We want a window cleaning robot in our household range. It's for people in flats with big panes they can't safely reach from outside. They put it on an upright, framed window, wet or dry, press start and leave it. It has to hold on, get about in any direction and notice the frame by itself. Frameless glass isn't for this model. Our 38 kHz infrared remote must reach it from either side of the pane.

It runs on our 24 V adapter (5.5 x 2.1 plug with an M8x0.75 locking nut) and may draw 80 W at most. If the power fails it must stay on the glass for at least 15 minutes and warn people before that time runs out. A 4 mm safety rope comes in the box, and the place where it ties on has to take 300 N. Keep the robot within 340 mm long, 170 mm wide and 130 mm off the glass, because of shutters and fly screens, and under 1.3 kg so one hand can hold it out of a window. Whatever does the wiping must come off for washing and go back on by hand, without tools and under 50 N. Expect 5 to 35 °C and plenty of damp.

We'll sell 50,000 a year under our own name and have them built under contract. Aim for 40 dollars ex works, without adapter and box. The contract maker builds small appliances. In house or close by it has stamping, die casting, turning and milling, plastics and rubber moulding, extrusion, gear cutting, sintering, wire forming, sewing, film and foam cutting and board assembly, and it buys motors, bearings and fasteners from the usual catalogues.

# The design

**Holding on and walking with the same two pads**

I allow 1.1 kg, so 10.8 N pulls the robot down the pane. Suction has to turn into enough friction to carry that, and something has to move the robot without letting go.

One way is a suction box with two driven belts and a cloth round them. At the size limit the box could be about 320 x 150 mm, and 2.8 kPa on that gives 134 N. It would grip. But it needs belts, pulleys and a cloth frame besides the drives, and at 40 dollars I don't want to buy feet that don't clean. Two round pads, each with its own drive, do both jobs. One pad stands while the body swings about it and the other pad turns and wipes; then they change roles.

The 170 mm width would allow bigger pads with more grip, but the weight then hangs on a longer lever and asks more of the drives. I put the axes 150 mm apart and make the pads just under 150 mm across, so they nearly touch. Each pad's ring is open to a radius of 56 mm, so the two give 0.020 m² and 56 N at 2.8 kPa. With both pads standing, the weight needs a friction coefficient of 10.8 / 56 = 0.19.

The hard case is the robot lying level while it walks. The standing pad then resists 10.8 N x 0.075 m = 0.81 N m with only 28 N on it, at a mean radius of about 61 mm. With the whole 10.8 N to carry as well, that asks for a coefficient of 0.6 to 0.7 if the moving pad gives no help. It is the number I trust least on wet glass. If the cloth falls short there, pads and drives must grow.

**One fan for both pads**

Two fans would keep one pad tight when the other leaks, but they double the dearest motor. I use one fan in the middle and a flat duct to both pads, so a leak at one pad weakens both; the controller must stop the pads at a duct pressure still to be found by trial.

The impeller is 58 mm across and turns at 24,000 rpm, so its rim runs at 73 m/s. The 2.8 kPa is then 0.44 of density times speed squared, which a shrouded wheel with backward-curved blades can give. The brushed 545 motor is rated at 55 W, and at this suction I expect 2 A at 18 V, or 36 W. A brushless motor would last longer, but it costs more and needs a controller.

Laid on its side, the 69 mm fan housing on top of the duct would still need about 104 mm of height, and it would take the room of the gears or boards. Upright, the motor stands in a turret and the whole comes to 115.5 mm. I take the turret.

**Turning a pad, and keeping it still**

The standing drive needs 0.81 N m plus about 0.05 for its seal, as long as the other pad turns the way that helps the body round. The wiping drive needs 28 N x 0.061 m x 0.7 = 1.2 N m on grippy glass. A brushed 385 motor gives 16 mN m at 6,500 rpm. Through 240:1 at an estimated 42 per cent that is 1.6 N m at 27 rpm, and the current limit stops it near 2 N m.

An upright motor over spur gears would raise both ends of the body and need a brake. I lay the motor flat and start with a single-thread worm. Its lead angle is 4.8 degrees, so it locks itself as long as friction stays above about 0.08. Grease and shaking may bring it close; if the drive then creeps, the worm needs a smaller lead angle. After its 28-tooth wheel come 39 on 13 teeth and 40 on 14.

At 2 N m the last mesh carries 2000 / 20 = 100 N. On 8.7 mm of module 1 tooth, with a form factor of 0.35, that is about 33 MPa. The middle gear has the smallest heavily loaded pinion, so it is glass-filled nylon; the worm wheel and output gear are acetal. The worm's thrust is about 26 N. A 683 ball bearing beyond the worm takes it both ways, because the motor has 0.3 mm of end float.

The output shaft is stainless steel, 10 mm in the lower bronze bush and 5 mm in the upper, their middles about 21 mm apart. Its 8 mm square sees 2000 / (0.208 x 8³) = 19 MPa in shear. The upper bush's flange takes the push of the suction.

The gear pins stand 20.8 mm apart, pressed into the case. Their upper ends sit in the lid, one in a round hole and the other in a slot 0.3 mm longer than wide, since two round holes wouldn't take up the scatter between two mouldings. The price is that the worm wheel's pin stands on the case alone along the slot. Both drives are the same unit turned half round, so one set of moulds makes both.

**Pads that come off by hand**

The acetal drive disc stays on the shaft. A polypropylene ring carries the cloth, which is gathered over it and held by an elastic cord in its hem. Twelve pointed keys on the ring find 48 pointed teeth on the disc at any angle, and six spring fingers catch behind a bead. I estimate 20 N to push a pad on and 30 to 40 N to pull it off. A nitrile lip seals each disc to the chassis and points outward, so the suction shuts it.

**Housings, damp and leads**

At 50,000 a year moulds pay for themselves, so nearly everything with a shape is moulded: ABS for shell, chassis, duct cover and fan cover, and glass-filled nylon for gear cases, lids, vane plate and impeller. The shell needs a slide for each exhaust opening, and the chassis one for the rope. Worms, bearing collars and shafts are turned. Gaskets, window and labels are cut from sheet.

The rope runs through a tunnel round a screw tower of the chassis and is knotted outside. The hollow tower has about 43 mm² of wall, held at both ends of the loop, so 300 N gives a mean shear of 3.5 MPa.

The exhaust is damp. A foam ring under the turret and a TPE grommet round the fan's leads keep it away from the boards. Two 3.5 mm holes in the duct cover draw about 0.9 l/s of fresh air past the drive motors (19 mm² at 68 m/s, times 0.7).

The main board lies beside the left drive. It measures motor current, which tells it of the frame, and duct pressure, which trims the fan. One infrared receiver looks up through the dark window, another down through the pane from between the pads. No lead crosses a turning joint. Six leads go to the shell, through one plug, and are long enough for the shell to lie beside the chassis.

**Putting it together**

Duct cover, gear units, boards and battery go onto the chassis from above. The motor leads are plugged in before the finished fan covers them. Then the shell closes with seven screws from below, and seals, discs and pads follow. Five of those screws lie behind the discs, so for service the pads come off first, then one screw and the disc on each side.

**Against the brief**

- Size: met, about 300 x 150 x 115.5 mm over the pile against 340 x 170 x 130.
- Mass: not shown yet. I estimate 1.1 kg against 1.3, of which motors and battery are 380 g; the other 720 g must be summed from the parts' volumes.
- Adapter and plug: met, with a 5.5 x 2.1 socket threaded M8x0.75.
- 80 W: missed as drawn while the pack charges. At 2.8 kPa it takes 78 W, with the fan at 36, both drives at their current limit at 41 and the logic under 1. A leaking pad loads the fan more, and charging after a power cut adds about 5 W, which makes 83 W. The controller must then lower the limit of both drives from 0.85 to 0.7 A, which isn't in the model yet. That would still give 1.6 N m and leave 80 - 34 - 1 - 5 = 40 W for the fan; when a pad leaks, the controller must hold the fan to what the 80 W leave it (38 W at 0.85 A without charging), and the grip left is part of the test.
- 15 minutes without power: to be tested. The pack holds 14.8 V x 0.65 Ah = 9.6 Wh, and the fan alone takes 25 W; I expect 21 minutes. Suction drops to about 1.8 kPa, so the friction needed rises to 0.30. The buzzer warns when the pack runs low.
- Rope, 300 N: met on stress, with shear peaking near 7 MPa and bending lower, against about 20 MPa for ABS in shear; the jerk of a real fall is to be tested.
- Walking in any direction, wet or dry: to be tested, level walking first.
- Finding the frame, and the remote from both sides: provided for, to be tested.
- Pads by hand under 50 N: estimated at 40 N at most, to be tested.
- 5 to 35 °C and damp: to be tested.
- 50,000 a year: not shown. Moulded parts and shared drive tooling help, but the maker's cycle and assembly times have to be worked out.
- 40 dollars: not costed; all parts have to be quoted. Brushed motors, one fan, no encoders and two equal drives serve it.

Some weak spots stay open. The fan is screwed down without rubber mounts, so it will be heard; the buyer must say how loud it may be. The support ring's two dowels, 80 mm apart, have only about 0.1 mm of room all round, so some of a lot may not drop in freely. One dowel's holes must become slots, as in the gear lid.

As drawn, the rocker cuts the fan along with both drives, so whoever presses it in a hurry drops the robot onto its rope, or onto someone below if the rope isn't tied. It must stop only the pads, with the fan fed from ahead of it. The start button must start the fan and then the pads, and a short press pause the pads. The fan may go off only when the button is held for 3 seconds. A transistor must join the board to the battery only while there is mains or the fan runs, so that on battery the same long press cuts the board off, and the pack doesn't run flat in the cupboard. Apart from the pause, the model has none of this so far. All this must be tried on a pane before release, on mains and on battery.

design.py (build123d, millimetres) builds the pieces and their assembly, and ends with product, the parts list, where each made piece names the folder of its shop programs. Its other words: bodies: what moves as one, the first standing still; joins: how the copies of a body hold; joints: a tree, each at 0 in the pose drawn; couples: gears, screws, belts and cables; cables: drawn only; order: each copy with the way it comes from, and how far; show: about six seconds of the product at work; stands: false if it is held, hung or bolted down; mounted: what a wall, door or bench holds; yearly: how many are made in a year; spec: the ratings, loads, sizes and flows of such a product; drives: what moves each axis; tools: tool points with their payload. Part 1 of 3:

FILE: design.py
"""Twin-disc window cleaning robot. The pane is z = 0; the switch end is -x."""
import functools
import math
import random

from build123d import *


UP = (Align.CENTER, Align.CENTER, Align.MIN)
CUT, KEEP = Mode.SUBTRACT, Mode.INTERSECT


def tan(angle):
    return math.tan(math.radians(angle))


def polar(r, angle):
    return r * math.cos(math.radians(angle)), r * math.sin(math.radians(angle))


# ---- Main sizes
DISC_X = 75                                  # each disc's axis from the fan's
HEIGHT = 115.5
FILM = 0.2                                   # badge and label

# ---- Shell
WALL = 2.2
END_X, BODY_R, SEAM_Z = 79, 66, 31
SKIRT = [(SEAM_Z, BODY_R, END_X), (38, 65.7, END_X), (43, 63, END_X), (75, 61, END_X - 4)]   # z, radius, centre of the ends
BEVEL_Z = (48, 72)                           # the bevel is lofted between two outlines at these heights
BEVEL_SIDE = [(0, 76.8, 51.8), (30, 76.4, 51.6), (57, 75, 51), (END_X, 71.2, 50)]            # x, lower and upper half width
BEVEL_END = [(15, 67, 49.2), (30, 64.8, 48.8), (50, 64, 48.6), (70, 63.8, 48.6), (90, 63.8, 48.6)]   # angle, lower and upper radius
DECK_Z, DECK_R_LONG, DECK_R_CROSS = 69.8, 2000, 800
TURRET_R, TURRET_DRAFT = 40, 6.3
BADGE_Z, HOLLOW_R = HEIGHT - 1, 33           # the turret's top is a shallow dish inside a soft rim
LAP_R, LAP_H = 64.6, 2.2                     # half lap at the seam
BADGE_R = 25.5
SPRUE_R = 2.5                                # the sprue is drilled out under the badge
LABEL_X, LABEL_W, LABEL_L, LABEL_CORNER = -76.5, 30, 59, 1
PANEL_X, PANEL_Z, PANEL_W, PANEL_L = -104, 64.7, 16, 52
ROCKER_Y, JACK_Y = 17.5, -17.5
JACK_BORE_R = 3.3                            # lined down to the 5.5 x 2.1 plug's size
ROCKER_W, ROCKER_L = 8.6, 13                 # body of a KCD11 rocker
BUTTON_R, JACK_R, FINE_PITCH = 6, 4, 0.75    # M12x0.75 and M8x0.75 threads
WINDOW_X, WINDOW_Z, WINDOW_W, WINDOW_L, WINDOW_T = 82, 65.9, 28, 68, 0.5
RECEIVER_Y, LAMP_YS = -20, (-7, 1, 9)        # apertures under the window
SOUND_X, SOUND_PITCH, SOUND_R, SOUND_HOLES = 113.5, 4.6, 0.9, 6   # round a middle one
GASKET_RIB_R, BATTERY_RIB_XS = 47.3, (-14, 10)

# ---- Exhaust insert
SILL_Z, VENT_CORNER_Z, VENT_TOP_Z = 68.8, 98.2, 101
VENT_FOOT_X, VENT_HEAD_X, VENT_BACK_Y = 27, 25.7, -27
VENT_PROUD, VENT_FLANGE, APRON_R = 1.3, 1.3, 49
BAFFLE_R, BAFFLE_T, SLOT_TOP_Z, THROAT_Y = 38.5, 1.8, 86.4, -29.5
SLOT_HEAD_X, SLOT_FOOT_X = 21.4, 20.2
VENT_PLAY = 0.15                             # all round; the insert tapers inward as its opening does
BARB_W, BARB_H, TOP_CATCH_Y, SILL_CATCH_Y = 10, 0.55, -38.9, -43.1   # sill and apron spring 1.2 mm under 30 N to let them in

# ---- Chassis
FLOOR_Z, FLOOR_T = 19.5, 2
BAND_FOOT_R, BAND_R, BAND_T = 65.4, 65.8, 2.4
PORT_R, COLLAR_R, COLLAR_Z = 22, 23.8, 17.3   # each port's collar carries its seal
DUCT_R, DUCT_T, DUCT_TOP_Z = 23, 2, 27.6
COVER_Z, COVER_T, COVER_R = 29, 2, 27.3
DUCT_GASKET = (DUCT_R - 0.2, COVER_R - 0.5)  # inner and outer radius
COVER_SCREWS = [(x, y) for x in (-36, 36) for y in (-30, 30)]
# The safety rope is pushed in beside the last screw tower; a closed tunnel turns it round the tower and out again, to be knotted outside.
# Floor and roof hold the tower at both ends of the loop: the 300 N of a caught fall give under 10 MPa.
ANCHOR_X, BOLLARD_R, ROPE_TURN_R, ROPE_Z, ROPE_H, ROPE_WALL, ROPE_EDGE = -129, 5.5, 11.5, 22, 6.5, 1.8, 1.2   # for a 4 mm rope
ROPE_WINDOW_W = 13                           # in the floor behind the tower, for the mould
# The fan draws 0.9 l/s through the bay, in under each drive motor and out by two holes in the duct: 15 K of rise at the drives' rating.
SLOT_AT, SLOT_L, SLOT_W, SLOT_PITCH, SLOTS = (-20, -48), 12, 1.6, 3.6, 4
BLEED_AT, BLEED_R = (-47, -16), 1.75
TOWERS = [(x, y) for x in (-118, 118) for y in (-36, 36)] + [(0, -54), (0, 54), (ANCHOR_X, 0)]
TOWER_PILOTS = [10.5] * 4 + [14.5] * 2 + [13.5]   # the shell's bosses are cored down to its wall
TOWER_Z, TOWER_R, TOWER_BORE_R = 50, 4.9, 3.3
CROSS_RIBS, END_RIB_X, RIB_T = [(-9, -44), (9, 44), (-76, -44), (-76, 44), (76, 44)], 121.2, 1.1
BOSS_R, PILOT_R, HARD_PILOT_R, CLEAR_R = 3, 1.15, 1.22, 1.6   # for 2.9 thread-forming screws; the wider pilot is for filled nylon
BATTERY_X, BATTERY_Y, BATTERY_SIZE = 61, -48, (54, 21, 31)
FORK_AT, FORK_W, FORK_Z, FORK_H = (9, 42.5), 8.6, 52.7, 7.5   # holds the leads that pass the fan; the support ring's flange shuts it
PAD_SIZE, PAD_T, PAD_SQUEEZE = (48, 18, 2), 2, 0.6   # length, width and corner radius
BATTERY_Z = FLOOR_Z + FLOOR_T + PAD_T - PAD_SQUEEZE

# ---- Pads
CLOTH_T, HEM_R, HEM_Z, TUFTS, PILE = 2.2, 60.2, 17.4, 156, 1
# The cloth's outside from its face round to its hem: radius, z, direction of the pile, share of its height.
CLOTH_ROWS = [(64, 0, -90, 0), (67.5, 0.3, -87, 0.3), (70.2, 0.8, -70, 0.8), (72.3, 2, -50, 0.9), (73.5, 3.8, -27, 0.9), (73.8, 6.1, -7, 1),
              (73.8, 8.4, 3, 1), (73.5, 10.6, 15, 1), (72.6, 12.7, 33, 1), (71, 14.4, 52, 1), (68.9, 15.6, 68, 1), (66.5, 16.2, 80, 1),
              (64.1, 16.5, 85, 0.4)]
ELASTIC_R, ELASTIC_Z, ELASTIC_D = 61, 14.7, 3   # the cord in the hem, stretched round the ring's inner wall
RING_R, RING_T, RING_RIM_Z, RING_LIP_Z, RING_BEAD, RING_RIBS = 71, 1.7, 11, 16, 0.7, 12
LEDGE_R, LEDGE_W, VALLEY_Z = 52, 2.6, 5.8    # the disc seals on the ledge; a valley parts it from the bead's wall, which so can swell
STUDS, STUD_RING_R, STUD_H = 36, 62, 0.7     # under the ring; they take the cloth round
DISC_R, DISH_R, DISC_T, DISC_RIM_Z, LAND_R, LAND_Z = 57.3, 52, 2, 10, 35, 16
SPOKES, AIR_HOLE_R, AIR_RING_R = 8, 4.75, 16.6   # the plate between the air holes carries the torque, the spokes the weight
# A crown of teeth finds the ring's keys at any angle, before the fingers meet the bead: both end in points of about 60 degrees.
CROWN_R, CROWN_T, CROWN_TEETH, CROWN_Z, CROWN_POINT = 50.8, 1.8, 48, 3.2, 3.3
KEYS, KEY_W, KEY_PLAY, KEY_POINT = 12, 2.4, 0.3, 1.9
# Spring fingers in the disc's rim catch behind the ring's bead, with 4.5 N each: about 20 N to push a pad on, 30 to 40 N to pull it off.
FINGERS, FINGER_T, FINGER_H, FINGER_START, FINGER_ANGLE, FINGER_GAP, CATCH_R = 6, 2.2, 5, 5, 18, 1.2, 58.1
HUB_R, HUB_TOP_Z = 7.5, 21.7
# The seal's lip points outward, so that the suction shuts it; it presses with about 2 N and drags 0.05 N m.
SEAL_R, SEAL_FOOT, LIP_R, LIP_T, LIP_PRESS = 23.5, 2, 30.5, 0.9, 0.4

# ---- Disc drive, about its output axis, 240:1
WORM_M, WORM_R, WHEEL_TEETH = 0.7, 4.2, 28
MID_M, MID_PINION, MID_TEETH = 0.8, 13, 39
OUT_M, OUT_PINION, OUT_TEETH = 1, 14, 40
SHIFT, BACKLASH, ROOT_ROUND = 0.25, 0.08, 0.38   # profile shift of the pinions; thinning of each tooth; its root fillet in modules
TOOTH_DRAFT = 0.045                          # at each face of the last stage; pinion and wheel taper opposite ways, and bear all across
LEAD = math.pi * WORM_M
WHEEL_LEAD = math.pi * WORM_M * WHEEL_TEETH * 2 * math.pi * WORM_R / LEAD   # its teeth lean at the worm's lead angle
WHEEL_AT = (6, -32)
WORM_Y, WORM_Z = WHEEL_AT[1] - WORM_R - WORM_M * WHEEL_TEETH / 2, 39
WORM_X, WORM_THREAD_L, WORM_L, WORM_NECK_R = 0, 12, 17, 3.2
WORM_NOSE_R, WORM_NOSE_L = 2.1, 1.6          # abuts the inner ring of its bearing
WORM_TIP_R, WORM_ROOT_R, WORM_GAP = WORM_R + WORM_M, WORM_R - 1.25 * WORM_M, 0.5   # WORM_GAP: the groove's width at its root
MOTOR_X, MOTOR_R, MOTOR_L, MOTOR_SHAFT_R, MOTOR_HOLES, MOTOR_TAGS = 21.2, 13.85, 38, 1.5, 16, 19
MOTOR_SHAFT_L = 28
WORM_BORE_R, WORM_CHAMFER = MOTOR_SHAFT_R - 0.015, 0.5
WORM_GUIDE_R, WORM_GUIDE_L = MOTOR_SHAFT_R + 0.05, 10   # leads the shaft to the press fit, and keeps the pressing force low
# A 683 ball bearing beyond the worm takes its 26 N of thrust both ways: it has less play in its seat than the armature has in the can.
BEARING_R, BEARING_W, BEARING_RING_R, BEARING_PLAY = 3.5, 3, 2.15, 0.06
BEARING_X = WORM_X - WORM_NOSE_L - BEARING_W / 2
BEARING_COLLAR_L, BEARING_COLLAR_CHAMFER = 2, 0.3   # pressed on the shaft's end, it holds the inner ring against the worm's nose
SADDLE_L, SADDLE_W, SADDLE_LIP_R = 5.5, 10, 2.7
MOTOR_PILOT_R, MOTOR_WALL, MOTOR_WALL_W = 5, 2.4, 22
OUT_CENTRES, MID_CENTRES = OUT_M * (OUT_TEETH + OUT_PINION) / 2, MID_M * (MID_TEETH + MID_PINION) / 2
WHEEL_REACH = math.hypot(*WHEEL_AT)
MID_ANGLE = math.degrees(math.atan2(WHEEL_AT[1], WHEEL_AT[0])
                         - math.acos((WHEEL_REACH**2 + OUT_CENTRES**2 - MID_CENTRES**2) / (2 * WHEEL_REACH * OUT_CENTRES)))
MID_AT = polar(OUT_CENTRES, MID_ANGLE)
PINS_ANGLE = math.degrees(math.atan2(WHEEL_AT[1] - MID_AT[1], WHEEL_AT[0] - MID_AT[0]))
CASE_Z = COVER_Z + COVER_T
CASE_FLOOR_Z, CASE_ROOF_Z, CASE_T = CASE_Z + 2, 48.6, 1.8
CASE_ROOMS = [((0, 0), 21.6), (MID_AT, 17), (WHEEL_AT, 11.4)]
CASE_SCREWS, CASE_BOSS_Z = [polar(26.8, 150), polar(26.8, 35), (-12.5, -45.4)], 40
MOUNTS = [(10, 31), (-31, -3), (-22, -47)]
NOSE_R, NOSE_Z = 8.5, 24
CLIP_X, CLIP_W = 16.5, 10                    # fork for the leads
REST_AT = (1, -24)                           # peg under the indicator board's socket
LOW_Z, MID_Z, TOP_GEAR_Z = 33.5, 42.6, 48    # underside of the last stage's teeth, of the middle wheel, top of the clusters
WHEEL_W, END_PLAY = 5, 0.2
WHEEL_Z = WORM_Z - WHEEL_W / 2               # both clusters rest at this height on their bosses
PIN_R, PIN_L, PIN_Z, PIN_BOSS_R = 1.5, 20, 32, 2.9
PIN_PRESS_R, PIN_SEAT_R, GEAR_BORE_R = PIN_R - 0.015, PIN_R + 0.01, PIN_R + 0.06   # pressed in the case, a push fit in the lid
PIN_SLOT, PIN_LEAD_IN = 0.3, 0.5             # the lid's seat for the worm wheel's pin is a slot, so much longer than wide, in line with both pins
SHAFT_R, JOURNAL_R, SHAFT_PLAY = 5, 2.5, 0.02
SQUARE, SQUARE_PRESS, SQUARE_L = 8, 0.02, 7.9   # DIN 79 square, tight in the disc over SQUARE_L: under 20 MPa on its flats at 2 N m
KNURL_R, KNURL_Z = 4.5, 34.6                 # the output gear's seat and its shoulder
SHAFT_Z, SHAFT_SHOULDER_Z, SHAFT_STEP_Z, SHAFT_TOP_Z = 10, 22, 47.5, 55.7   # the step bears on the upper bush's flange when the robot is pressed on
GEAR_HUB_R, HUB_END_Z, GEAR_RIM_R = 7.2, 47, 15.7
GROOVE_Z, GROOVE_W, GROOVE_R = 53.7, 0.8, 2  # for a DIN 6799 4 clip
SHAFT_TAP_L, SHAFT_DRILL_L, SHAFT_CHAMFER = 7, 9, 0.4
LOWER_BUSH, UPPER_BUSH = (SHAFT_R, 6.5, 8, 10), (JOURNAL_R, 4, 5.5, 5)   # bore, outside and flange radius, length
# The upper bush's flange lies under the lid's roof, and takes the thrust of the suction; the washer under the clip covers its other end.
UPPER_END_Z = CASE_ROOF_Z + UPPER_BUSH[3] - 1
UPPER_BOSS_Z = UPPER_END_Z - 0.1             # stops the washer when a pad is pulled off
PRESS = 0.04                                 # on the radius; each bush is also shut in, between its seat and the gear or the shaft's step

# ---- Fan
FOAM_T, FOAM_SQUEEZE = 3, 1
INLET_R, INLET_Z = 14, CASE_Z + FOAM_T - FOAM_SQUEEZE
INLET_GASKET = (INLET_R + 1, INLET_R + 6)    # inner and outer radius
FAN_R, FAN_T, FAN_RIM_Z = 34.5, 1.5, 56
EAR_X, EAR_R, EAR_T = 41, 4.5, 2
# Two screws make cover, vane plate and support ring one unit; the ring's hollow dowels line up their ears.
STACK_SCREWS, DOWEL_R, DOWEL_Z, STACK_TOP_Z = [polar(40, 45), polar(40, 225)], 2.5, FAN_RIM_Z - 0.8, 66
GUSSET_X, GUSSET_L, GUSSET_Z = 39.7, 48, 50  # brace the fan's posts against a knock
IMPELLER_R, EYE_R, EYE_Z, SHROUD_RIM_Z, BACK_Z, BACK_T, BLADES = 29, 15.8, 37.6, 41.3, 45.5, 1.5, 7
BALANCE_W, BALANCE_H = 2, 1                  # rim on the impeller's back, milled to balance the rotor on its motor to G6.3; the cut is left out
BLADE_LINE = [(17.4, 120), (20.8, 100), (24.4, 82), (28.2, 66)]   # radius, angle
VANE_Z, VANE_TOP_Z, VANES, VANE_IN_R, VANE_OUT_R = 50.5, FAN_RIM_Z + EAR_T, 9, 25.5, 31.2
FAN_MOTOR_Z, FAN_MOTOR_R, FAN_MOTOR_L, FAN_SHAFT_R, FAN_PILOT_R, FAN_HOLES_R, FAN_TAGS = VANE_Z + 2, 17.9, 50, 3.175 / 2, 6.5, 12.5, 24   # 545 can
SUPPORT_Z, SUPPORT_T, SUPPORT_R, SUPPORT_SEAL_R = 61, 1.8, 49.5, 45
FAN_LEAD_ANGLE, FAN_MOTOR_SCREWS = 135, 3    # the can has six M3 holes on its circle; only the three in use are drawn
VANE_RUN, VANE_T = 7, 1.5                    # half a vane's length in plan; its height at any one place
TONGUE_R = 33.8                              # the support ring's rim in the vane plate's groove
LEAD_NOTCH_W, FAN_LEAD_D, FAN_LEAD_PITCH = 8, 1.5, 2.8
GROMMET_R, GROMMET_L, GROMMET_FLANGE, GROMMET_SQUEEZE = 32, 3.5, 1.2, 0.5   # its flange bears inside the support ring
FAN_LEAD_Z = (VANE_TOP_Z + SUPPORT_Z) / 2

# ---- Boards
BOARD_T, MAIN_Z, LAMP_BOARD_Z = 1.6, 37.5, 56.5
MAIN_OUTLINE = [(-108, 25.5), (-28, 25.5), (-8, 37.5), (-2.5, 37.5), (-2.5, 46.5), (-8, 52), (-8, 58.5), (-95, 58.5), (-108, 52)]
MAIN_SCREWS, MAIN_REST = [(-91, 53.5), (-54, 31.5), (-13, 53.5)], (-105, 30)
LAMP_OUTLINE = [(71, -27), (79, -36.5), (89, -36.5), (108, -22), (121, -8), (121, 8), (108, 22), (93, 27), (71, 27)]
LAMP_SCREWS = [(84, -32), (112, 11.5)]
EYE_AT, LENS_R, LEGS_X, LEG_PITCH = (2, 42.5), 2, -5.5, 2.54   # the second infrared receiver looks through the pane, between the pads
# JST series: pitch, length beyond the pins, width, height of the socket, height with the plug
JST = {"VH": (3.96, 3.9, 8.5, 10.9, 16.5), "XH": (2.5, 4.9, 5.75, 7, 9.8), "PH": (2, 3.9, 4.5, 6, 8)}
JST_HOLES = {"VH": 1.7, "XH": 1, "PH": 0.75}
SOCKETS = {"panel": ("VH", 6, -100.5, 38.5, 90), "battery": ("XH", 3, -76, 30, 0), "fan": ("VH", 2, -42, 42, 0), "lamps": ("PH", 7, -27, 54, 0),
           "left motor": ("XH", 2, -54, 42, 0), "right motor": ("XH", 2, -14, 44, 90)}   # series, pins, x, y, angle
LAMP_SOCKET_Y = 19
SENSOR_AT, BARB_AT, BARB_R, TUBE_R, TUBE_BEND_Z = (-44, 31), (-44, 13), 1.5, 2.2, 48


# ---- Features that many pieces share; each acts on the piece being built
def rod(r, z0, z1, mode=Mode.ADD):
    with Locations((0, 0, min(z0, z1))):
        Cylinder(r, abs(z1 - z0), align=UP, mode=mode)


def post(r, root, tip, mode=Mode.ADD, draft=1):
    """A boss or cored hole of radius r at its tip, wider toward its root by the draft."""
    wide = r + abs(tip - root) * tan(draft)
    with Locations((0, 0, min(root, tip))):
        Cone(*((wide, r) if tip > root else (r, wide)), abs(tip - root), align=UP, mode=mode)


def bore(r, mouth, floor, lead_in=0.4):
    """A straight hole with a chamfer at its mouth."""
    rod(r, mouth, floor, CUT)
    post(r, mouth, mouth + math.copysign(lead_in, floor - mouth), CUT, 45)


def pilot(mouth, floor, r=PILOT_R):
    """The cored hole of a 2.9 thread-forming screw."""
    post(r - 0.08, mouth, floor, CUT, 0.55)
    post(r - 0.08, mouth, mouth + math.copysign(0.5, floor - mouth), CUT, 45)


def slab(x0, x1, y0, y1, z0, z1, mode=Mode.ADD):
    with Locations(((x0 + x1) / 2, (y0 + y1) / 2, (z0 + z1) / 2)):
        Box(abs(x1 - x0), abs(y1 - y0), abs(z1 - z0), mode=mode)


def rib(length, width, root, tip, mode=Mode.ADD, draft=0.7):
    """A rib or pocket along x of these sizes at its tip, wider toward its root by the draft."""
    more = abs(tip - root) * tan(draft)
    with Locations(Location((0, 0, (root + tip) / 2), (90 if tip > root else -90, 0, 0))):
        Wedge(length + 2 * more, abs(tip - root), width + 2 * more, more, more, length + more, width + more, mode=mode)


def outline(points, plane=Plane.XY, radius=0):
    """A closed polygon; a third number in a point rounds that corner."""
    with BuildSketch(mode=Mode.PRIVATE) as sketch:
        with BuildLine():
            Polyline([p[:2] for p in points], close=True)
        make_face()
        for x, y, *r in points:
            if r or radius:
                fillet(sketch.vertices().sort_by_distance((x, y, 0))[0], r[0] if r else radius)
    face = sketch.sketch.face()
    return plane * (face if face.normal_at().Z > 0 else -face)


def turned(points, mode=Mode.ADD):
    """Revolves a section of (r, z) points about z."""
    revolve(outline(points, Plane.XZ), Axis.Z, mode=mode)


def stadium(z, r, centre):
    with BuildSketch(Plane.XY.offset(z), mode=Mode.PRIVATE) as sketch:
        SlotCenterToCenter(2 * centre, 2 * r)
    return sketch.sketch


def oval(rows, centre, mode=Mode.ADD):
    """A body with round ends through rows of (z, radius)."""
    loft([stadium(z, r, centre) for z, r in rows], ruled=True, mode=mode)


def squared(r, across, z):
    with BuildSketch(Plane.XY.offset(z), mode=Mode.PRIVATE) as sketch:
        Circle(r)
        Rectangle(across, across, mode=KEEP)
    return sketch.sketch


def washer(inner, outer, thickness):
    with BuildPart() as part:
        with BuildSketch():
            Circle(outer)
            Circle(inner, mode=CUT)
        extrude(amount=thickness)
    return part.part


# ---- Shell
def deck_z(x, y=0):
    return DECK_Z - x**2 / (2 * DECK_R_LONG) - y**2 / (2 * DECK_R_CROSS)


def turret_r(z):
    return TURRET_R + (HEIGHT - z) * tan(TURRET_DRAFT)


def bevel_outline(level, inset):
    quarter = [(x, half[level] - inset) for x, *half in BEVEL_SIDE]
    quarter += [(END_X + x, y) for x, y in (polar(r[level] - inset, 90 - angle) for angle, *r in BEVEL_END)]
    end = quarter[::-1] + [(-x, y) for x, y in quarter[1:-1]]
    ring = [Vector(side * x, side * y, BEVEL_Z[level]) for side in (1, -1) for x, y in end]
    return Face(Wire([Edge.make_spline(ring, periodic=True, parameters=list(range(len(ring) + 1)))]))


def under_deck(inset, reach=160, half=80):
    """All that lies under the deck's crown."""
    with BuildPart() as part:
        for x in (-reach, 0, reach):
            with BuildSketch(Plane.YZ.offset(x)):
                with BuildLine():
                    edge_z = deck_z(x, half) - inset
                    crown = Bezier((-half, edge_z), (0, 2 * (deck_z(x) - inset) - edge_z), (half, edge_z))
                    Polyline(crown @ 1, (half, 0), (-half, 0), crown @ 0)
                make_face()
        loft()
    return part.part


@functools.cache
def skin(inset=0):
    """The shell as a solid body, or what lies that far inside it."""
    with BuildPart() as bevel:
        loft([bevel_outline(level, 1.3 * inset) for level in (0, 1)], ruled=True)
        slab(-200, 200, -100, 100, 0, BEVEL_Z[0])
    deck = under_deck(inset)
    with BuildPart() as part:
        loft([stadium(z, r - inset, centre) for z, r, centre in SKIRT], ruled=True)
        add(bevel.part, mode=KEEP)
        add(deck, mode=KEEP)
        if not inset:
            fillet(part.faces().sort_by(Axis.Z)[-1].edges(), 2.5)
            slope = max(part.faces().filter_by(lambda f: 50 < f.bounding_box().min.Z < 56), key=lambda f: f.area)
            fillet([e for e in slope.edges() if e.bounding_box().min.Z < 63], 2.5)   # the arched crease
            fillet([e for e in part.edges() if e.bounding_box().size.Z < 0.01 and 35 < e.center().Z < 45], 1.2)   # the step
        turned([(0, DECK_Z - 10), (turret_r(DECK_Z - 10) - inset, DECK_Z - 10), (turret_r(HEIGHT - inset) - inset, HEIGHT - inset, 3.5 - inset),
                (HOLLOW_R, HEIGHT - inset, 20 - inset), (BADGE_R + 2.5, BADGE_Z - inset, 20 + inset), (0, BADGE_Z - inset)])
        root = [e for e in part.edges() if abs(math.hypot((e @ 0.3).X, (e @ 0.3).Y) + inset - turret_r(DECK_Z)) < 1]
        fillet(root, 4 + inset)
    return part.part


def recesses(grow=0, mode=CUT):
    """The sunken control panel and the window's bed, or their walls that much further in."""
    for x, z, width, length, corner in ((PANEL_X, PANEL_Z, PANEL_W, PANEL_L, 2), (WINDOW_X, WINDOW_Z, WINDOW_W + 0.5, WINDOW_L + 0.5, WINDOW_W / 2)):
        sections = []
        for level, more in ((z - grow, 0.55 * grow), (z + 5, 3.5 + 1.25 * grow)):
            with BuildSketch(Plane((x, 0, level)), mode=Mode.PRIVATE) as section:
                RectangleRounded(width + 2 * more, length + 2 * more, corner + more)
            sections.append(section.sketch)
        loft(sections, ruled=True, mode=mode)


def vent_prism(grow, draft, mode=Mode.ADD):
    """The insert's outline drawn along y; a positive draft widens it outward."""
    sections = []
    for y in (-60, -20):
        more = grow + (-42 - y) * tan(draft)
        head, foot = VENT_HEAD_X + VENT_FLANGE + more, VENT_FOOT_X + VENT_FLANGE + more
        with BuildSketch(Plane.XZ.offset(-y), mode=Mode.PRIVATE) as section:
            with BuildLine():
                arch = ThreePointArc((-head, VENT_CORNER_Z + more), (0, VENT_TOP_Z + more), (head, VENT_CORNER_Z + more))
                Polyline(arch @ 1, (foot, SILL_Z - more), (-foot, SILL_Z - more), arch @ 0)
            make_face()
            fillet(section.vertices().group_by(Axis.Y)[-1], 2.6 + more)
        sections.append(section.sketch)
    loft(sections, ruled=True, mode=mode)


def between_jambs(grow, mode):
    """What lies between the sides of the turret's opening."""
    lean = (VENT_FOOT_X - VENT_HEAD_X) / (VENT_CORNER_Z - SILL_Z)
    sections = []
    for y in (-61, -19):
        low, high = (VENT_FOOT_X + grow - (z - SILL_Z) * lean + (-35 - y) * tan(1) for z in (55, 115))
        sections.append(outline([(-low, 55), (low, 55), (high, 115), (-high, 115)], Plane.XZ.offset(-y)))
    loft(sections, ruled=True, mode=mode)


def vent_opening():
    with BuildPart() as part:
        vent_prism(0, 1)
        between_jambs(0, KEEP)
    return part.part


def make_shell():
    outside, inside, opening = skin(), skin(WALL), vent_opening()
    seal_z = SUPPORT_Z + SUPPORT_T + FOAM_T - FOAM_SQUEEZE
    with BuildPart() as room:
        add(inside)
        recesses(WALL)
        with Locations(*TOWERS):
            post(BOSS_R, DECK_Z, TOWER_Z, CUT, 0.6)
        turned([(GASKET_RIB_R + dr, z) for dr, z in ((-0.6, seal_z), (0.6, seal_z), (0.7, DECK_Z), (-0.7, DECK_Z))], CUT)   # presses the fan's top gasket
        with Locations(*[(BATTERY_X + dx, BATTERY_Y, 0) for dx in BATTERY_RIB_XS]):
            with Locations(Rotation(0, 0, 90)):
                rib(12, RIB_T, DECK_Z, BATTERY_Z + BATTERY_SIZE[2] + PAD_T - PAD_SQUEEZE, CUT, 0.6)   # hold the battery down
    with BuildPart() as part:
        add(outside)
        add(room.part, mode=CUT)
        oval([(SEAM_Z - 1, LAP_R + 0.15), (SEAM_Z + LAP_H + 0.2, LAP_R)], END_X, CUT)
        recesses()
        fillet([e for e in part.edges(Select.LAST) if abs(e.center().Z - deck_z(e.center().X, e.center().Y)) < 0.05], 1.2)
        fillet(part.faces().filter_by_position(Axis.Z, PANEL_Z - 0.01, PANEL_Z + 0.01).filter_by(Plane.XY).edges(), 1.2)
        with PolarLocations(0, 2):
            add(opening, mode=CUT)
        with Locations((PANEL_X, 0)):
            rod(BUTTON_R + 0.1, PANEL_Z - 5, PANEL_Z + 1, CUT)
        with Locations((PANEL_X, JACK_Y)):
            rod(JACK_R + 0.1, PANEL_Z - 5, PANEL_Z + 1, CUT)
        with Locations((PANEL_X, ROCKER_Y, PANEL_Z)):
            Box(ROCKER_W + 0.2, ROCKER_L + 0.2, 8, mode=CUT)
        for y, r in [(RECEIVER_Y, 5)] + [(y, 2) for y in LAMP_YS]:
            with Locations((WINDOW_X, y)):
                rod(r, WINDOW_Z - 5, WINDOW_Z + 1, CUT)
        with Locations((SOUND_X, 0), *[Vector(SOUND_X, 0) + polar(SOUND_PITCH, 360 * k / SOUND_HOLES) for k in range(SOUND_HOLES)]):
            rod(SOUND_R, DECK_Z - 10, DECK_Z, CUT)
        rod(SPRUE_R, BADGE_Z - WALL - 1, HEIGHT, CUT)
        for at, depth in zip(TOWERS, TOWER_PILOTS):
            with Locations(at):
                pilot(TOWER_Z, TOWER_Z + depth)
    return part.part


def turret_seat(proud):
    """The turret's cone and the blend at its root, that much proud."""
    turned([(0, 58), (APRON_R + 3, 58), (APRON_R + 3, SILL_Z - 1.2 + proud), (turret_r(70) + proud, 69.7 + proud, 3.6), (turret_r(112) + proud, 112), (0, 112)])


def vent_scoop():
    """The funnel that leads to the slot: a ramp, two cheeks and a brow, less the curved baffle."""
    with BuildPart() as baffle:
        post(BAFFLE_R, 110, 70, draft=0.5)
        loft([outline([(-SLOT_FOOT_X - more, 76), (SLOT_FOOT_X + more, 76), (SLOT_HEAD_X + more, SLOT_TOP_Z + more, 1.5), (-SLOT_HEAD_X - more, SLOT_TOP_Z + more, 1.5)],
                      Plane.XZ.offset(-y)) for y, more in ((-45, 0.2), (-25, -0.1))], ruled=True, mode=CUT)
        slab(-SLOT_FOOT_X, SLOT_FOOT_X, -45, -25, 70, 76, CUT)
    with BuildPart() as part:
        extrude(outline([(-20, 89.4), (-52, 101), (-52, 70.9), (-42, 71.9, 15), (-20, 82.8)], Plane.YZ), 40, both=True)
        extrude(outline([(-15.2, -20), (-35, -52), (35, -52), (15.2, -20)]), 120, mode=KEEP)
        fillet([e for e in part.edges() if abs(e.center().X) > 10 and e.bounding_box().size.Y > 1], 1.5)
        slab(-40, 40, THROAT_Y, 0, 60, 110, CUT)
        add(baffle.part, mode=CUT)
    return part.part


def vent_front(inset=0):
    """The insert's face and apron as a body of revolution, or what lies that far behind them."""
    proud = VENT_PROUD - inset
    turned([(0, 60), (APRON_R - inset, 60), (APRON_R - inset, SILL_Z + 1.7 - inset), (turret_r(72) + proud, 71.9 - inset, 3), (turret_r(110) + proud, 110), (0, 110)])


def vent_back():
    """All that is cored from behind the insert"""
    with BuildPart() as part:
        turret_seat(0.05)
        between_jambs(-VENT_PLAY, CUT)   # leaves the rebates behind the two flanges
        slab(-40, 40, VENT_BACK_Y, 0, 60, 110)
        post(BAFFLE_R - BAFFLE_T, 110, 80, draft=0.2)
        extrude(outline([(-22.4, THROAT_Y - 0.1), (22.4, THROAT_Y - 0.1), (23, 0), (-23, 0)], Plane.XY.offset(60)), 50)
        loft([outline([(-x, z0), (x, z0), (x, z1), (-x, z1)], Plane.XZ.offset(-y)) for y, x, z0, z1 in
              ((-38.5, 21.5, SILL_Z + 1.8, SILL_Z + 3), (THROAT_Y + 0.5, 21.9, SILL_Z + 1.65, SILL_Z + 7.4))], ruled=True)   # under the ramp
    return part.part


def make_exhaust_insert():
    scoop, back = vent_scoop(), vent_back()
    top, low = VENT_TOP_Z, SILL_Z
    with BuildPart() as part:
        vent_front()
        vent_prism(-VENT_PLAY, 1, KEEP)
        fillet([e for e in part.edges() if e.bounding_box().max.Y < -25 and e.bounding_box().max.Z > 90], 0.9)   # the frame's outer edge
        add(back, mode=CUT)
        add(scoop, mode=CUT)
        fillet([e for e in part.edges(Select.LAST) if e.center().Z > SLOT_TOP_Z and abs(e.center().X) < 5 and e.center().Y < -BAFFLE_R - 2], 1)   # all round the funnel's mouth
        # Lead-ins at the back, and catches behind the arch and behind the sill
        extrude(outline([(VENT_BACK_Y - 3, VENT_CORNER_Z + 0.6), (VENT_BACK_Y, VENT_CORNER_Z - 1.5), (VENT_BACK_Y, top), (VENT_BACK_Y - 3, top)], Plane.YZ), 40, both=True, mode=CUT)
        chamfer([e for e in part.faces().sort_by(Axis.Y)[-2:].edges() if abs(e.center().X) > VENT_HEAD_X - 0.2 or e.center().Z < low + 1], 0.4)
        extrude(outline([(TOP_CATCH_Y, top - 1), (TOP_CATCH_Y, top + BARB_H), (TOP_CATCH_Y + 0.4, top + BARB_H), (-36.8, top - 0.4), (-36.8, top - 1)], Plane.YZ), BARB_W / 2, both=True)
        extrude(outline([(SILL_CATCH_Y, low + 1), (SILL_CATCH_Y, low - BARB_H), (SILL_CATCH_Y + 0.5, low - BARB_H), (-36, low + 0.4), (-36, low + 1)], Plane.YZ), BARB_W / 2, both=True)
    return part.part


def make_window():
    with BuildPart() as part:
        with BuildSketch():
            SlotOverall(WINDOW_L, WINDOW_W, rotation=90)
        extrude(amount=WINDOW_T)
    return part.part


def make_badge():
    with BuildPart() as part:
        rod(BADGE_R, 0, FILM)
    return part.part


def make_label():
    """A plain film that follows the deck's crown."""
    drop = (LABEL_L / 2) ** 2 / (2 * DECK_R_CROSS)
    with BuildPart() as part:
        with BuildSketch(Plane.YZ):
            with BuildLine():
                under, over = (ThreePointArc((-LABEL_L / 2, z - drop), (0, z), (LABEL_L / 2, z - drop)) for z in (0, FILM))
                Line(under @ 0, over @ 0)
                Line(under @ 1, over @ 1)
            make_face()
        extrude(amount=LABEL_W / 2, both=True)
        fillet(part.edges().filter_by(Axis.Z), LABEL_CORNER)
    return part.part


# ---- Chassis and duct
DRIVES = [Pos(-DISC_X, 0), Pos(DISC_X, 0) * Rot(0, 0, 180)]
MOUNT_SCREWS = [(drive * Pos(*at)).position for drive in DRIVES for at in MOUNTS]


def rope_way(grow=0):
    """The room round the anchor's tower and out through the rim, grown by a wall."""
    with BuildPart() as turn:
        with Locations((ANCHOR_X, 0)):
            post(ROPE_TURN_R + grow, FLOOR_Z, SEAM_Z)
        slab(ANCHOR_X, ANCHOR_X - 40, -20, 20, FLOOR_Z, SEAM_Z)
    with BuildPart() as part:
        for run in (-ROPE_TURN_R - 3, 30):
            with BuildSketch(Plane((ANCHOR_X - run, 0, ROPE_Z + ROPE_H / 2), x_dir=(0, 1, 0), z_dir=(1, 0, 0))):
                RectangleRounded(2 * (ROPE_TURN_R + grow + run * tan(1)), ROPE_H + 2 * (grow + run * tan(0.7)), 1.5 + grow)
        loft(ruled=True)
        add(turn.part, mode=KEEP)
    return part.part


def rope_window(grow, top, mode):
    """Rises from the underside behind the tower, where the slide can't reach."""
    with BuildPart(mode=Mode.PRIVATE) as part:
        with Locations((ANCHOR_X, 0)):
            post(ROPE_TURN_R + grow, FLOOR_Z, SEAM_Z)
        slab(ANCHOR_X, 0, -ROPE_WINDOW_W / 2, ROPE_WINDOW_W / 2, FLOOR_Z, top, KEEP)
    add(part.part, mode=mode)


def pillar(root, top, underside, draft):
    """A tall screw post, cored from below."""
    post(BOSS_R, root, top, draft=draft)
    post(1.6, underside, top - 11, CUT, draft)
    pilot(top, top - 9)


def make_chassis():
    floor = FLOOR_Z + FLOOR_T
    length, width, _ = BATTERY_SIZE
    with BuildPart() as duct:
        oval([(floor - 1, DUCT_R + DUCT_T + 0.1), (DUCT_TOP_Z, DUCT_R + DUCT_T)], DISC_X)
        oval([(floor - 1, DUCT_R - 0.1), (DUCT_TOP_Z, DUCT_R)], DISC_X, CUT)
    with BuildPart() as tunnel:
        add(rope_way(ROPE_WALL))
        oval([(FLOOR_Z + 0.5, BAND_FOOT_R - 1), (SEAM_Z, BAND_R - 1)], END_X, KEEP)
    with BuildPart() as rope_room:
        add(rope_way())
        rope_window(0, ROPE_Z + 1, Mode.ADD)
        with Locations((ANCHOR_X, 0)):
            post(BOLLARD_R - 0.2, SEAM_Z, FLOOR_Z, CUT)
    with BuildPart() as part:
        oval([(FLOOR_Z, BAND_FOOT_R), (SEAM_Z, BAND_R)], END_X)
        fillet(part.faces().sort_by(Axis.Z)[0].edges(), 1)
        oval([(SEAM_Z, LAP_R - 0.05), (SEAM_Z + LAP_H, LAP_R - 0.2)], END_X)
        oval([(floor, BAND_FOOT_R - BAND_T), (SEAM_Z + LAP_H, BAND_R - BAND_T)], END_X, CUT)
        add(duct.part)
        # Ribs tie the duct to the rim.
        with Locations(*[Location((x, y, 0), (0, 0, 90)) for x, y in CROSS_RIBS]):
            rib(39.5, RIB_T, floor - 1, floor + 3)
        with Locations((-END_RIB_X, 0), (END_RIB_X, 0)):
            rib(43.4, RIB_T, floor - 1, floor + 1.4)
        # Pocket of the battery.
        with Locations(*[(BATTERY_X - 4, BATTERY_Y + side * (width / 2 + 0.85)) for side in (1, -1)]):
            rib(26, RIB_T, floor - 1, floor + 12, draft=0.6)
        with Locations(*[Location((BATTERY_X + side * (length / 2 + 0.85), BATTERY_Y, 0), (0, 0, 90)) for side in (1, -1)]):
            rib(14, RIB_T, floor - 1, floor + 12, draft=0.6)
        for places, top in ((MOUNT_SCREWS, CASE_Z), (COVER_SCREWS, COVER_Z), (MAIN_SCREWS, MAIN_Z)):
            with Locations(*places):
                post(BOSS_R, floor - 1, top, draft=0.6)
                pilot(top, floor - 0.6)
        with Locations(MAIN_REST):   # under the panel's socket
            post(1.1, floor - 1, MAIN_Z, draft=0.6)
        with Locations(*LAMP_SCREWS):
            pillar(floor - 1, LAMP_BOARD_Z, FLOOR_Z, 1)
        with Locations(Location(FORK_AT, 90)):
            rib(FORK_W + 3.6, 1.2, floor - 1, FORK_Z + FORK_H, draft=0.55)
            rib(FORK_W, 4, FORK_Z + FORK_H, FORK_Z, CUT, 2)
        add(tunnel.part)
        with Locations(*TOWERS):
            post(TOWER_R, floor - 1, TOWER_Z)
        add(rope_room.part, mode=CUT)
        fillet([e for e in part.edges(Select.LAST) if all(((e @ t) + (END_X, 0, -(e @ t).Z)).length > BAND_FOOT_R for t in (0, 1))], ROPE_EDGE)
        with Locations(*TOWERS):
            post(TOWER_BORE_R, FLOOR_Z, TOWER_Z - FLOOR_T, CUT)
            rod(CLEAR_R, FLOOR_Z, TOWER_Z, CUT)
        with Locations((-DISC_X, 0), (DISC_X, 0)):
            post(COLLAR_R - 0.05, FLOOR_Z + 0.5, COLLAR_Z)
            post(PORT_R, COLLAR_Z, FLOOR_Z + 0.5, CUT)
            rod(PORT_R, FLOOR_Z + 0.5, floor, CUT)
        with BuildSketch(Plane.XY.offset(FLOOR_Z)):
            with PolarLocations(0, 2), Locations(SLOT_AT), GridLocations(0, SLOT_PITCH, 1, SLOTS):
                SlotOverall(SLOT_L, SLOT_W)
        extrude(amount=FLOOR_T, mode=CUT)
        with Locations(EYE_AT):
            post(LENS_R + 0.2, FLOOR_Z, floor - 0.6, CUT, 50)
            rod(LENS_R + 0.2, FLOOR_Z, floor, CUT)
        post(2, FLOOR_Z, COLLAR_Z, draft=5)   # stub of the sprue
    return part.part


def make_duct_gasket():
    with BuildPart() as part:
        extrude(stadium(0, DUCT_GASKET[1], DISC_X), PAD_T)
        extrude(stadium(0, DUCT_GASKET[0], DISC_X), PAD_T, mode=CUT)
    return part.part


def make_duct_cover():
    ear_z = FAN_RIM_Z - EAR_T
    with BuildPart() as gusset:
        for z, thickness, length in ((CASE_Z, 1.7, GUSSET_L), (GUSSET_Z, 1.3, 2)):
            with BuildSketch(Plane.XY.offset(z)):
                Rectangle(thickness, length)
        loft(ruled=True)
    with BuildPart() as part:
        oval([(COVER_Z - 2.8, DUCT_R - 0.45), (COVER_Z, DUCT_R - 0.3)], DISC_X)   # lip inside the duct's wall
        oval([(COVER_Z - 2.8, DUCT_R - 1.5), (COVER_Z, DUCT_R - 1.6)], DISC_X, CUT)
        with BuildSketch(Plane.XY.offset(COVER_Z)):
            SlotCenterToCenter(2 * DISC_X, 2 * COVER_R)
            with Locations(*{(x, 0) for x, _ in COVER_SCREWS}):
                SlotCenterToCenter(2 * COVER_SCREWS[-1][1], 7, rotation=90)
        extrude(amount=COVER_T)
        with Locations(*COVER_SCREWS):
            rod(CLEAR_R, COVER_Z, CASE_Z, CUT)
        with Locations((-DISC_X, 0), (DISC_X, 0)):   # seats of the O-rings round the gear cases' noses
            post(NOSE_R + 3.4, COVER_Z, COVER_Z - 1, draft=20)
            rod(NOSE_R + 0.2, COVER_Z - 1, CASE_Z, CUT)
            rod(NOSE_R + 2, CASE_Z - 1.2, CASE_Z, CUT)
        post(INLET_R + 7.4, CASE_Z, CASE_Z + 1.2, draft=3)   # rim that centres the inlet gasket
        post(INLET_R + 6.2, CASE_Z + 1.2, CASE_Z, CUT, 3)
        bore(INLET_R, COVER_Z, CASE_Z, 0.8)
        with Locations((-GUSSET_X, 0), (GUSSET_X, 0)):
            add(gusset.part)
        with Locations((-EAR_X, 0), (EAR_X, 0)):   # posts of the fan
            pillar(CASE_Z, ear_z, COVER_Z, 1.5)
        with PolarLocations(0, 2), Locations(BLEED_AT):
            rod(BLEED_R, COVER_Z, CASE_Z, CUT)
        with Locations(BARB_AT):   # spigot of the pressure tube
            post(BARB_R + 0.1, CASE_Z, CASE_Z + 6)
            rod(0.6, COVER_Z, CASE_Z + 6, CUT)
    return part.part


def make_battery_pad():
    with BuildPart() as part:
        with BuildSketch():
            RectangleRounded(*PAD_SIZE)
        extrude(amount=PAD_T)
    return part.part


# ---- Pads
def pointed(width, root, tip, point, reach):
    """A tooth along +x with a rounded point of that height."""
    shoulder = tip + math.copysign(point, root - tip)
    half, foot = width / 2, width / 2 + abs(root - shoulder) * tan(1)
    extrude(outline([(-foot, root), (-half, shoulder), (0, tip, 0.3), (half, shoulder), (foot, root)], Plane.YZ), reach, dir=(1, 0, 0))


def make_drive_disc():
    rim_top, under_land, hub_z = DISC_RIM_Z + DISC_T, LAND_Z - DISC_T, SHAFT_Z - DISC_T
    inner, wall_top = DISC_R - FINGER_T, DISC_RIM_Z + FINGER_H
    with BuildPart() as spoke:
        with Locations((28, 0)):
            rib(44, 1.6, LAND_Z, hub_z + 1)
        turned([(0, 0), (DISC_R, 0), (DISC_R, DISC_RIM_Z + 1), (DISH_R, DISC_RIM_Z + 1), (LAND_R, LAND_Z - 1), (0, LAND_Z - 1)], KEEP)
    with BuildPart() as tooth:
        pointed(2 * math.pi * CROWN_R / CROWN_TEETH - KEY_W - KEY_PLAY, DISC_RIM_Z + 1, CROWN_Z, CROWN_POINT, DISC_R)
        turned([(CROWN_R + side * (CROWN_T / 2 - less), z) for side, less, z in ((-1, 0.15, 0), (1, 0.15, 0), (1, 0, rim_top), (-1, 0, rim_top))], KEEP)
    with BuildPart() as slot:   # frees a length of the rim as a finger
        with BuildSketch(Plane.XY.offset(DISC_RIM_Z)):
            SlotArc(Edge.make_circle(inner - FINGER_GAP / 2, start_angle=FINGER_START, end_angle=FINGER_START + FINGER_ANGLE), FINGER_GAP)
        extrude(amount=DISC_T)
        with PolarLocations(inner - FINGER_GAP / 2 + 2, 1, start_angle=FINGER_START - 0.3):
            rib(4, FINGER_GAP, wall_top + 0.5, DISC_RIM_Z)
    with BuildPart() as part:
        turned([(0, hub_z), (HUB_R - 0.15, hub_z), (HUB_R, under_land, 1.5), (LAND_R - 0.3, under_land), (DISH_R - 0.3, DISC_RIM_Z), (DISC_R, DISC_RIM_Z),
                (DISC_R, rim_top), (DISC_R - 0.05, wall_top), (inner + 0.05, wall_top), (inner, rim_top), (DISH_R, rim_top), (LAND_R, LAND_Z),
                (HUB_R, LAND_Z, 1.5), (HUB_R - 0.1, HUB_TOP_Z), (0, HUB_TOP_Z)])
        with PolarLocations(AIR_RING_R, SPOKES, start_angle=180 / SPOKES):
            rod(AIR_HOLE_R, under_land, LAND_Z, CUT)
        with PolarLocations(CATCH_R - 1.4, FINGERS, start_angle=FINGER_START + 2.2):   # the fingers' noses
            rod(1.4, DISC_RIM_Z, rim_top)
        with PolarLocations(0, FINGERS):
            add(slot.part, mode=CUT)
        with PolarLocations(0, SPOKES):
            add(spoke.part)
        with PolarLocations(0, CROWN_TEETH):
            add(tooth.part)
        loft([squared(SHAFT_R + more + 0.05, SQUARE - SQUARE_PRESS + 2 * more, z)
              for z, more in ((HUB_TOP_Z, 0.5), (HUB_TOP_Z - 0.6, 0.03), (SHAFT_Z + SQUARE_L, 0), (SHAFT_Z, 0))], ruled=True, mode=CUT)
        rod(1.7, hub_z, SHAFT_Z, CUT)
    return part.part

def make_cleaning_ring():
    bore_r, top, floor = CATCH_R + 0.15, RING_LIP_Z, CLOTH_T + RING_T
    catch_z, under_ledge = DISC_RIM_Z + DISC_T - 0.1, DISC_RIM_Z - RING_T
    with BuildPart() as key:
        pointed(KEY_W, VALLEY_Z, under_ledge + KEY_POINT, KEY_POINT, bore_r)
        turned([(CROWN_R - CROWN_T / 2, VALLEY_Z), (bore_r - 2, VALLEY_Z), (LEDGE_R + 1.5, DISC_RIM_Z), (CROWN_R - CROWN_T / 2 + 0.1, DISC_RIM_Z)], KEEP)
    with BuildPart() as brace:   # low at the bead's wall, which it leaves free
        extrude(outline([(bore_r + 1, floor - 1), (RING_R - 2.5, floor - 1), (RING_R - 0.9, floor + 2), (RING_R - 0.9, RING_RIM_Z - 1), (bore_r + 1, VALLEY_Z - 0.6)], Plane.XZ), 1, both=True)
        with Locations((RING_R - 8, 0)):
            rib(16, 1, floor - 1, RING_RIM_Z, KEEP)
    with BuildPart() as part:
        turned([(bore_r - 1.9, CLOTH_T), (RING_R - 0.15, CLOTH_T, 4.6), (RING_R, RING_RIM_Z), (RING_R - RING_T + 0.1, RING_RIM_Z),
                (RING_R - RING_T - 0.1, floor, 2.9), (bore_r + RING_T - 0.1, floor), (bore_r + RING_T - 0.3, top), (bore_r + 0.4, top),
                (bore_r - RING_BEAD, catch_z + RING_BEAD + 0.3), (bore_r - RING_BEAD, catch_z + RING_BEAD), (bore_r, catch_z), (bore_r - 0.03, DISC_RIM_Z - 0.3),
                (bore_r - RING_BEAD - 0.05, VALLEY_Z), (bore_r - RING_BEAD - 1.05, VALLEY_Z), (LEDGE_R + LEDGE_W, DISC_RIM_Z), (LEDGE_R + 0.1, DISC_RIM_Z), (LEDGE_R, under_ledge),
                (LEDGE_R + LEDGE_W - 1.1, under_ledge)])
        with PolarLocations(STUD_RING_R, STUDS):
            post(0.4, CLOTH_T, CLOTH_T - STUD_H, draft=20)
        with PolarLocations(0, RING_RIBS):
            add(brace.part)
        with PolarLocations(0, KEYS, start_angle=180 / CROWN_TEETH):
            add(key.part)
    return part.part


def cloth_rings(inset):
    """Rings of points on the cloth's tufted edge, that far under its outside."""
    pile, rings = random.Random(1), []
    for row, (r, z, way, share) in enumerate(CLOTH_ROWS):
        ring = []
        for k in range(TUFTS):
            tuft = pile.uniform(0.5, 1) if pile.random() < 0.45 else -pile.uniform(0.3, 0.8)
            out, up = polar(share * PILE * tuft - inset, way)
            ring.append(Vector(*polar(r + out, 360 * (k + row % 2 / 2 + share * pile.uniform(-0.15, 0.15)) / TUFTS), z + up))
        rings.append(ring)
    return rings


def hem_ring(r, z):
    return [Vector(*polar(r, 360 * (k + 0.5) / TUFTS), z) for k in range(TUFTS)]


def pile_faces(rings):
    """The cloth's flat face and the flanks of its tufts."""
    corners = [rings[0]]
    for row, pair in enumerate(zip(rings, rings[1:])):
        a, b = pair[::-1] if row % 2 else pair
        corners += [flank for k in range(TUFTS) for flank in ([a[k - 1], a[k], b[k - 1]], [a[k], b[k], b[k - 1]])]
    return [Face(Wire.make_polygon(points)) for points in corners]


def make_cloth():
    """A microfibre bonnet, gathered over the ring by its elastic hem; its fibres are drawn as tufts"""
    outside = cloth_rings(0) + [hem_ring(HEM_R + 2.8, HEM_Z)]
    inside = cloth_rings(CLOTH_T) + [hem_ring(HEM_R, HEM_Z)]
    hem = Face(Wire.make_polygon(outside[-1]), [Wire.make_polygon(inside[-1])])
    with BuildPart() as part:
        add(Solid(Shell(pile_faces(outside) + pile_faces(inside) + [hem])), clean=False)
    return part.part


def make_lip_seal():
    foot_z, tip_z = FLOOR_Z - SEAL_FOOT, LAND_Z - LIP_PRESS
    with BuildPart() as part:
        turned([(SEAL_R, FLOOR_Z), (SEAL_R, foot_z), (SEAL_R + SEAL_FOOT - 0.3, foot_z, 1), (LIP_R - 0.3, tip_z), (LIP_R, tip_z + LIP_T),
                (SEAL_R + SEAL_FOOT, foot_z + LIP_T + 0.1, 0.6), (SEAL_R + SEAL_FOOT, FLOOR_Z)])
    return part.part


# ---- Disc drive
def teeth(module, count, shift, z, grow=0):
    """The outline of an involute gear of 20 degrees, with a tooth on +x, grown all round."""
    pitch, corner = module * count / 2, ROOT_ROUND * module - grow
    base, tip, root = pitch * math.cos(math.radians(20)), pitch + module * (1 + shift) + grow, pitch - module * (1.25 - shift) + grow

    def involute(r):
        pressure = math.acos(min(base / r, 1))
        return math.tan(pressure) - pressure

    def half(r):
        return math.degrees((module * (math.pi / 2 + 2 * shift * tan(20)) - BACKLASH) / (2 * pitch) + grow / base + involute(pitch) - involute(r))

    foot, step = max(base, root + corner), 360 / count
    toe = half(foot) + math.degrees(corner / root)
    with BuildLine(mode=Mode.PRIVATE) as tooth:
        for side in (-1, 1):
            ThreePointArc(*[polar(r, side * half(r)) for r in (foot, (foot + tip) / 2, tip)])
            if foot > root + corner:
                Line(polar(root + corner, side * half(foot)), polar(foot, side * half(foot)))
            TangentArc(polar(root + corner, side * half(foot)), polar(root, side * toe), tangent=polar(-1, side * half(foot)))
        Line(polar(tip, -half(tip)), polar(tip, half(tip)))
        Line(polar(root, toe), polar(root, step - toe))
    face = Face(Wire([edge.rotate(Axis.Z, k * step) for k in range(count) for edge in tooth.edges()]))
    return Pos(0, 0, z) * (face if face.normal_at().Z > 0 else -face)


def relief(inner, outer, face, floor):
    """Cores a wheel between its hub and its rim."""
    turned([(inner, face), (outer, face), (outer - 0.2, floor), (inner + 0.2, floor)], CUT)


def make_output_gear():
    top = MID_Z - 2 * END_PLAY
    with BuildPart() as part:
        loft([teeth(OUT_M, OUT_TEETH, -SHIFT, LOW_Z, TOOTH_DRAFT), teeth(OUT_M, OUT_TEETH, -SHIFT, top, -TOOTH_DRAFT)], ruled=True)
        relief(GEAR_HUB_R, GEAR_RIM_R, LOW_Z, LOW_Z + 3)
        relief(GEAR_HUB_R, GEAR_RIM_R, top, top - 3)
        rod(GEAR_HUB_R + 1, LOW_Z, KNURL_Z, CUT)   # room for the lower bush's flange
        post(GEAR_HUB_R - (HUB_END_Z - top) * tan(1), top, HUB_END_Z)
        bore(KNURL_R - PRESS, KNURL_Z, HUB_END_Z, 0.3)
    return part.part


def make_middle_gear():
    with BuildPart() as part:
        loft([teeth(OUT_M, OUT_PINION, SHIFT, LOW_Z, -TOOTH_DRAFT), teeth(OUT_M, OUT_PINION, SHIFT, MID_Z, TOOTH_DRAFT)], ruled=True)
        extrude(teeth(MID_M, MID_TEETH, -SHIFT, MID_Z), TOP_GEAR_Z - 0.3 - MID_Z)
        rod(3, MID_Z, TOP_GEAR_Z)
        relief(3, 12.2, TOP_GEAR_Z, MID_Z + 2.2)
        post(PIN_BOSS_R + 0.3, LOW_Z, WHEEL_Z, CUT)   # over the case's boss; the rim under the teeth keeps 1.2 times their depth
        bore(GEAR_BORE_R, WHEEL_Z, TOP_GEAR_Z, 0.3)
    return part.part


def make_worm_wheel():
    """Right-hand helical teeth, hobbed at the worm's lead angle, under a spur pinion."""
    high, twist = WHEEL_Z + WHEEL_W, 360 * WHEEL_W / WHEEL_LEAD
    with BuildPart() as part:
        add(Solid.extrude_linear_with_rotation(teeth(WORM_M, WHEEL_TEETH, 0, WHEEL_Z).rotate(Axis.Z, -twist / 2), (0, 0, WHEEL_Z), (0, 0, WHEEL_W), twist))
        extrude(teeth(MID_M, MID_PINION, SHIFT, high), TOP_GEAR_Z - high)
        relief(3.1, 7, WHEEL_Z, high - 2)
        bore(GEAR_BORE_R, WHEEL_Z, TOP_GEAR_Z, 0.3)
    return part.part


def make_worm():
    """One start, right hand, lead angle 4.8 degrees: it locks itself."""
    beyond = WORM_TIP_R + 0.2
    mouth = WORM_GAP / 2 + (beyond - WORM_ROOT_R) * tan(20)
    section = outline([(WORM_ROOT_R, -WORM_GAP / 2), (beyond, -mouth), (beyond, mouth), (WORM_ROOT_R, WORM_GAP / 2)], Plane.XZ)
    with BuildPart() as groove:
        sweep(section, Edge.make_helix(LEAD, LEAD, WORM_R), is_frenet=True)
    with BuildPart() as part:
        turned([(0, 0), (WORM_TIP_R - WORM_CHAMFER, 0), (WORM_TIP_R, WORM_CHAMFER), (WORM_TIP_R, WORM_THREAD_L), (WORM_NECK_R, WORM_THREAD_L), (WORM_NECK_R, WORM_L), (0, WORM_L)])
        for turn in range(-1, math.ceil(WORM_THREAD_L / LEAD) + 1):
            with Locations((0, 0, turn * LEAD)):
                add(groove.part, mode=CUT)
        rod(WORM_NOSE_R, -WORM_NOSE_L, 0)
        rod(WORM_BORE_R, -WORM_NOSE_L, WORM_L, CUT)
        bore(WORM_GUIDE_R, WORM_L, WORM_L - WORM_GUIDE_L, 0.3)
    return part.part


def make_bearing_collar():
    with BuildPart() as part:
        rod(WORM_NOSE_R, 0, BEARING_COLLAR_L)
        bore(WORM_BORE_R, 0, BEARING_COLLAR_L, BEARING_COLLAR_CHAMFER)
    return part.part


def make_output_shaft():
    r, journal, c = SHAFT_R - SHAFT_PLAY, JOURNAL_R - SHAFT_PLAY, SHAFT_CHAMFER
    tapped, drilled = SHAFT_Z + SHAFT_TAP_L, SHAFT_Z + SHAFT_DRILL_L
    with BuildPart() as part:
        turned([(0, SHAFT_Z), (r - c, SHAFT_Z), (r, SHAFT_Z + c), (r, KNURL_Z), (KNURL_R, KNURL_Z), (KNURL_R, SHAFT_STEP_Z - c), (KNURL_R - c, SHAFT_STEP_Z),
                (journal, SHAFT_STEP_Z), (journal, GROOVE_Z), (GROOVE_R, GROOVE_Z), (GROOVE_R, GROOVE_Z + GROOVE_W), (journal, GROOVE_Z + GROOVE_W),
                (journal, SHAFT_TOP_Z - c), (journal - c, SHAFT_TOP_Z), (0, SHAFT_TOP_Z)])
        with PolarLocations(0, 4):
            slab(SQUARE / 2, SHAFT_R, -SHAFT_R, SHAFT_R, SHAFT_Z, SHAFT_SHOULDER_Z, CUT)
        turned([(0, SHAFT_Z), (1.5, SHAFT_Z), (1.5, tapped), (1.25, tapped), (1.25, drilled), (0, drilled + 1.25 / tan(59))], CUT)   # M3
    return part.part


TUNNEL_X = BEARING_X - SADDLE_L / 2 - 1.5
MOTOR_FACE = Plane((MOTOR_X, WORM_Y, WORM_Z), x_dir=(0, 1, 0), z_dir=(-1, 0, 0))
BEARING_PLACE = MOTOR_FACE.offset(MOTOR_X - BEARING_X - BEARING_W / 2).location


def case_body(grow, top, mode=Mode.ADD, root=CASE_FLOOR_Z, beyond=0):
    """The room that gears and worm need, grown by a wall."""
    for at, r in CASE_ROOMS:
        with Locations(at):
            post(r + grow, root, top, mode)
    x0, x1 = TUNNEL_X - grow, MOTOR_X - 0.5 + beyond
    with Locations(((x0 + x1) / 2, WORM_Y)):
        rib(x1 - x0, MOTOR_WALL_W + 0.3 + 2 * grow, root, top, mode, 1)


def saddle_core(outside, grow=0):
    """Cores half of the bearing's seat from the outside."""
    with Locations((BEARING_X, WORM_Y)):
        rib(SADDLE_L - 2.8 + 2 * grow, SADDLE_W - 3 + 2 * grow, outside, WORM_Z + math.copysign(BEARING_R + 1.8 - grow, outside - WORM_Z), CUT)


def saddle(root, outside):
    """Half of the bearing's seat, with a lip at each face of the outer ring."""
    with Locations((BEARING_X, WORM_Y)):
        rib(SADDLE_L, SADDLE_W, root, WORM_Z)
        rib(BEARING_W + BEARING_PLAY, 2 * BEARING_R, WORM_Z, WORM_Z + math.copysign(0.3, root - WORM_Z), CUT, 45)
    with Locations(BEARING_PLACE):
        rod(BEARING_R, -BEARING_PLAY / 2, BEARING_W + BEARING_PLAY / 2, CUT)
        rod(SADDLE_LIP_R, -2, BEARING_W + 2, CUT)
    saddle_core(outside)
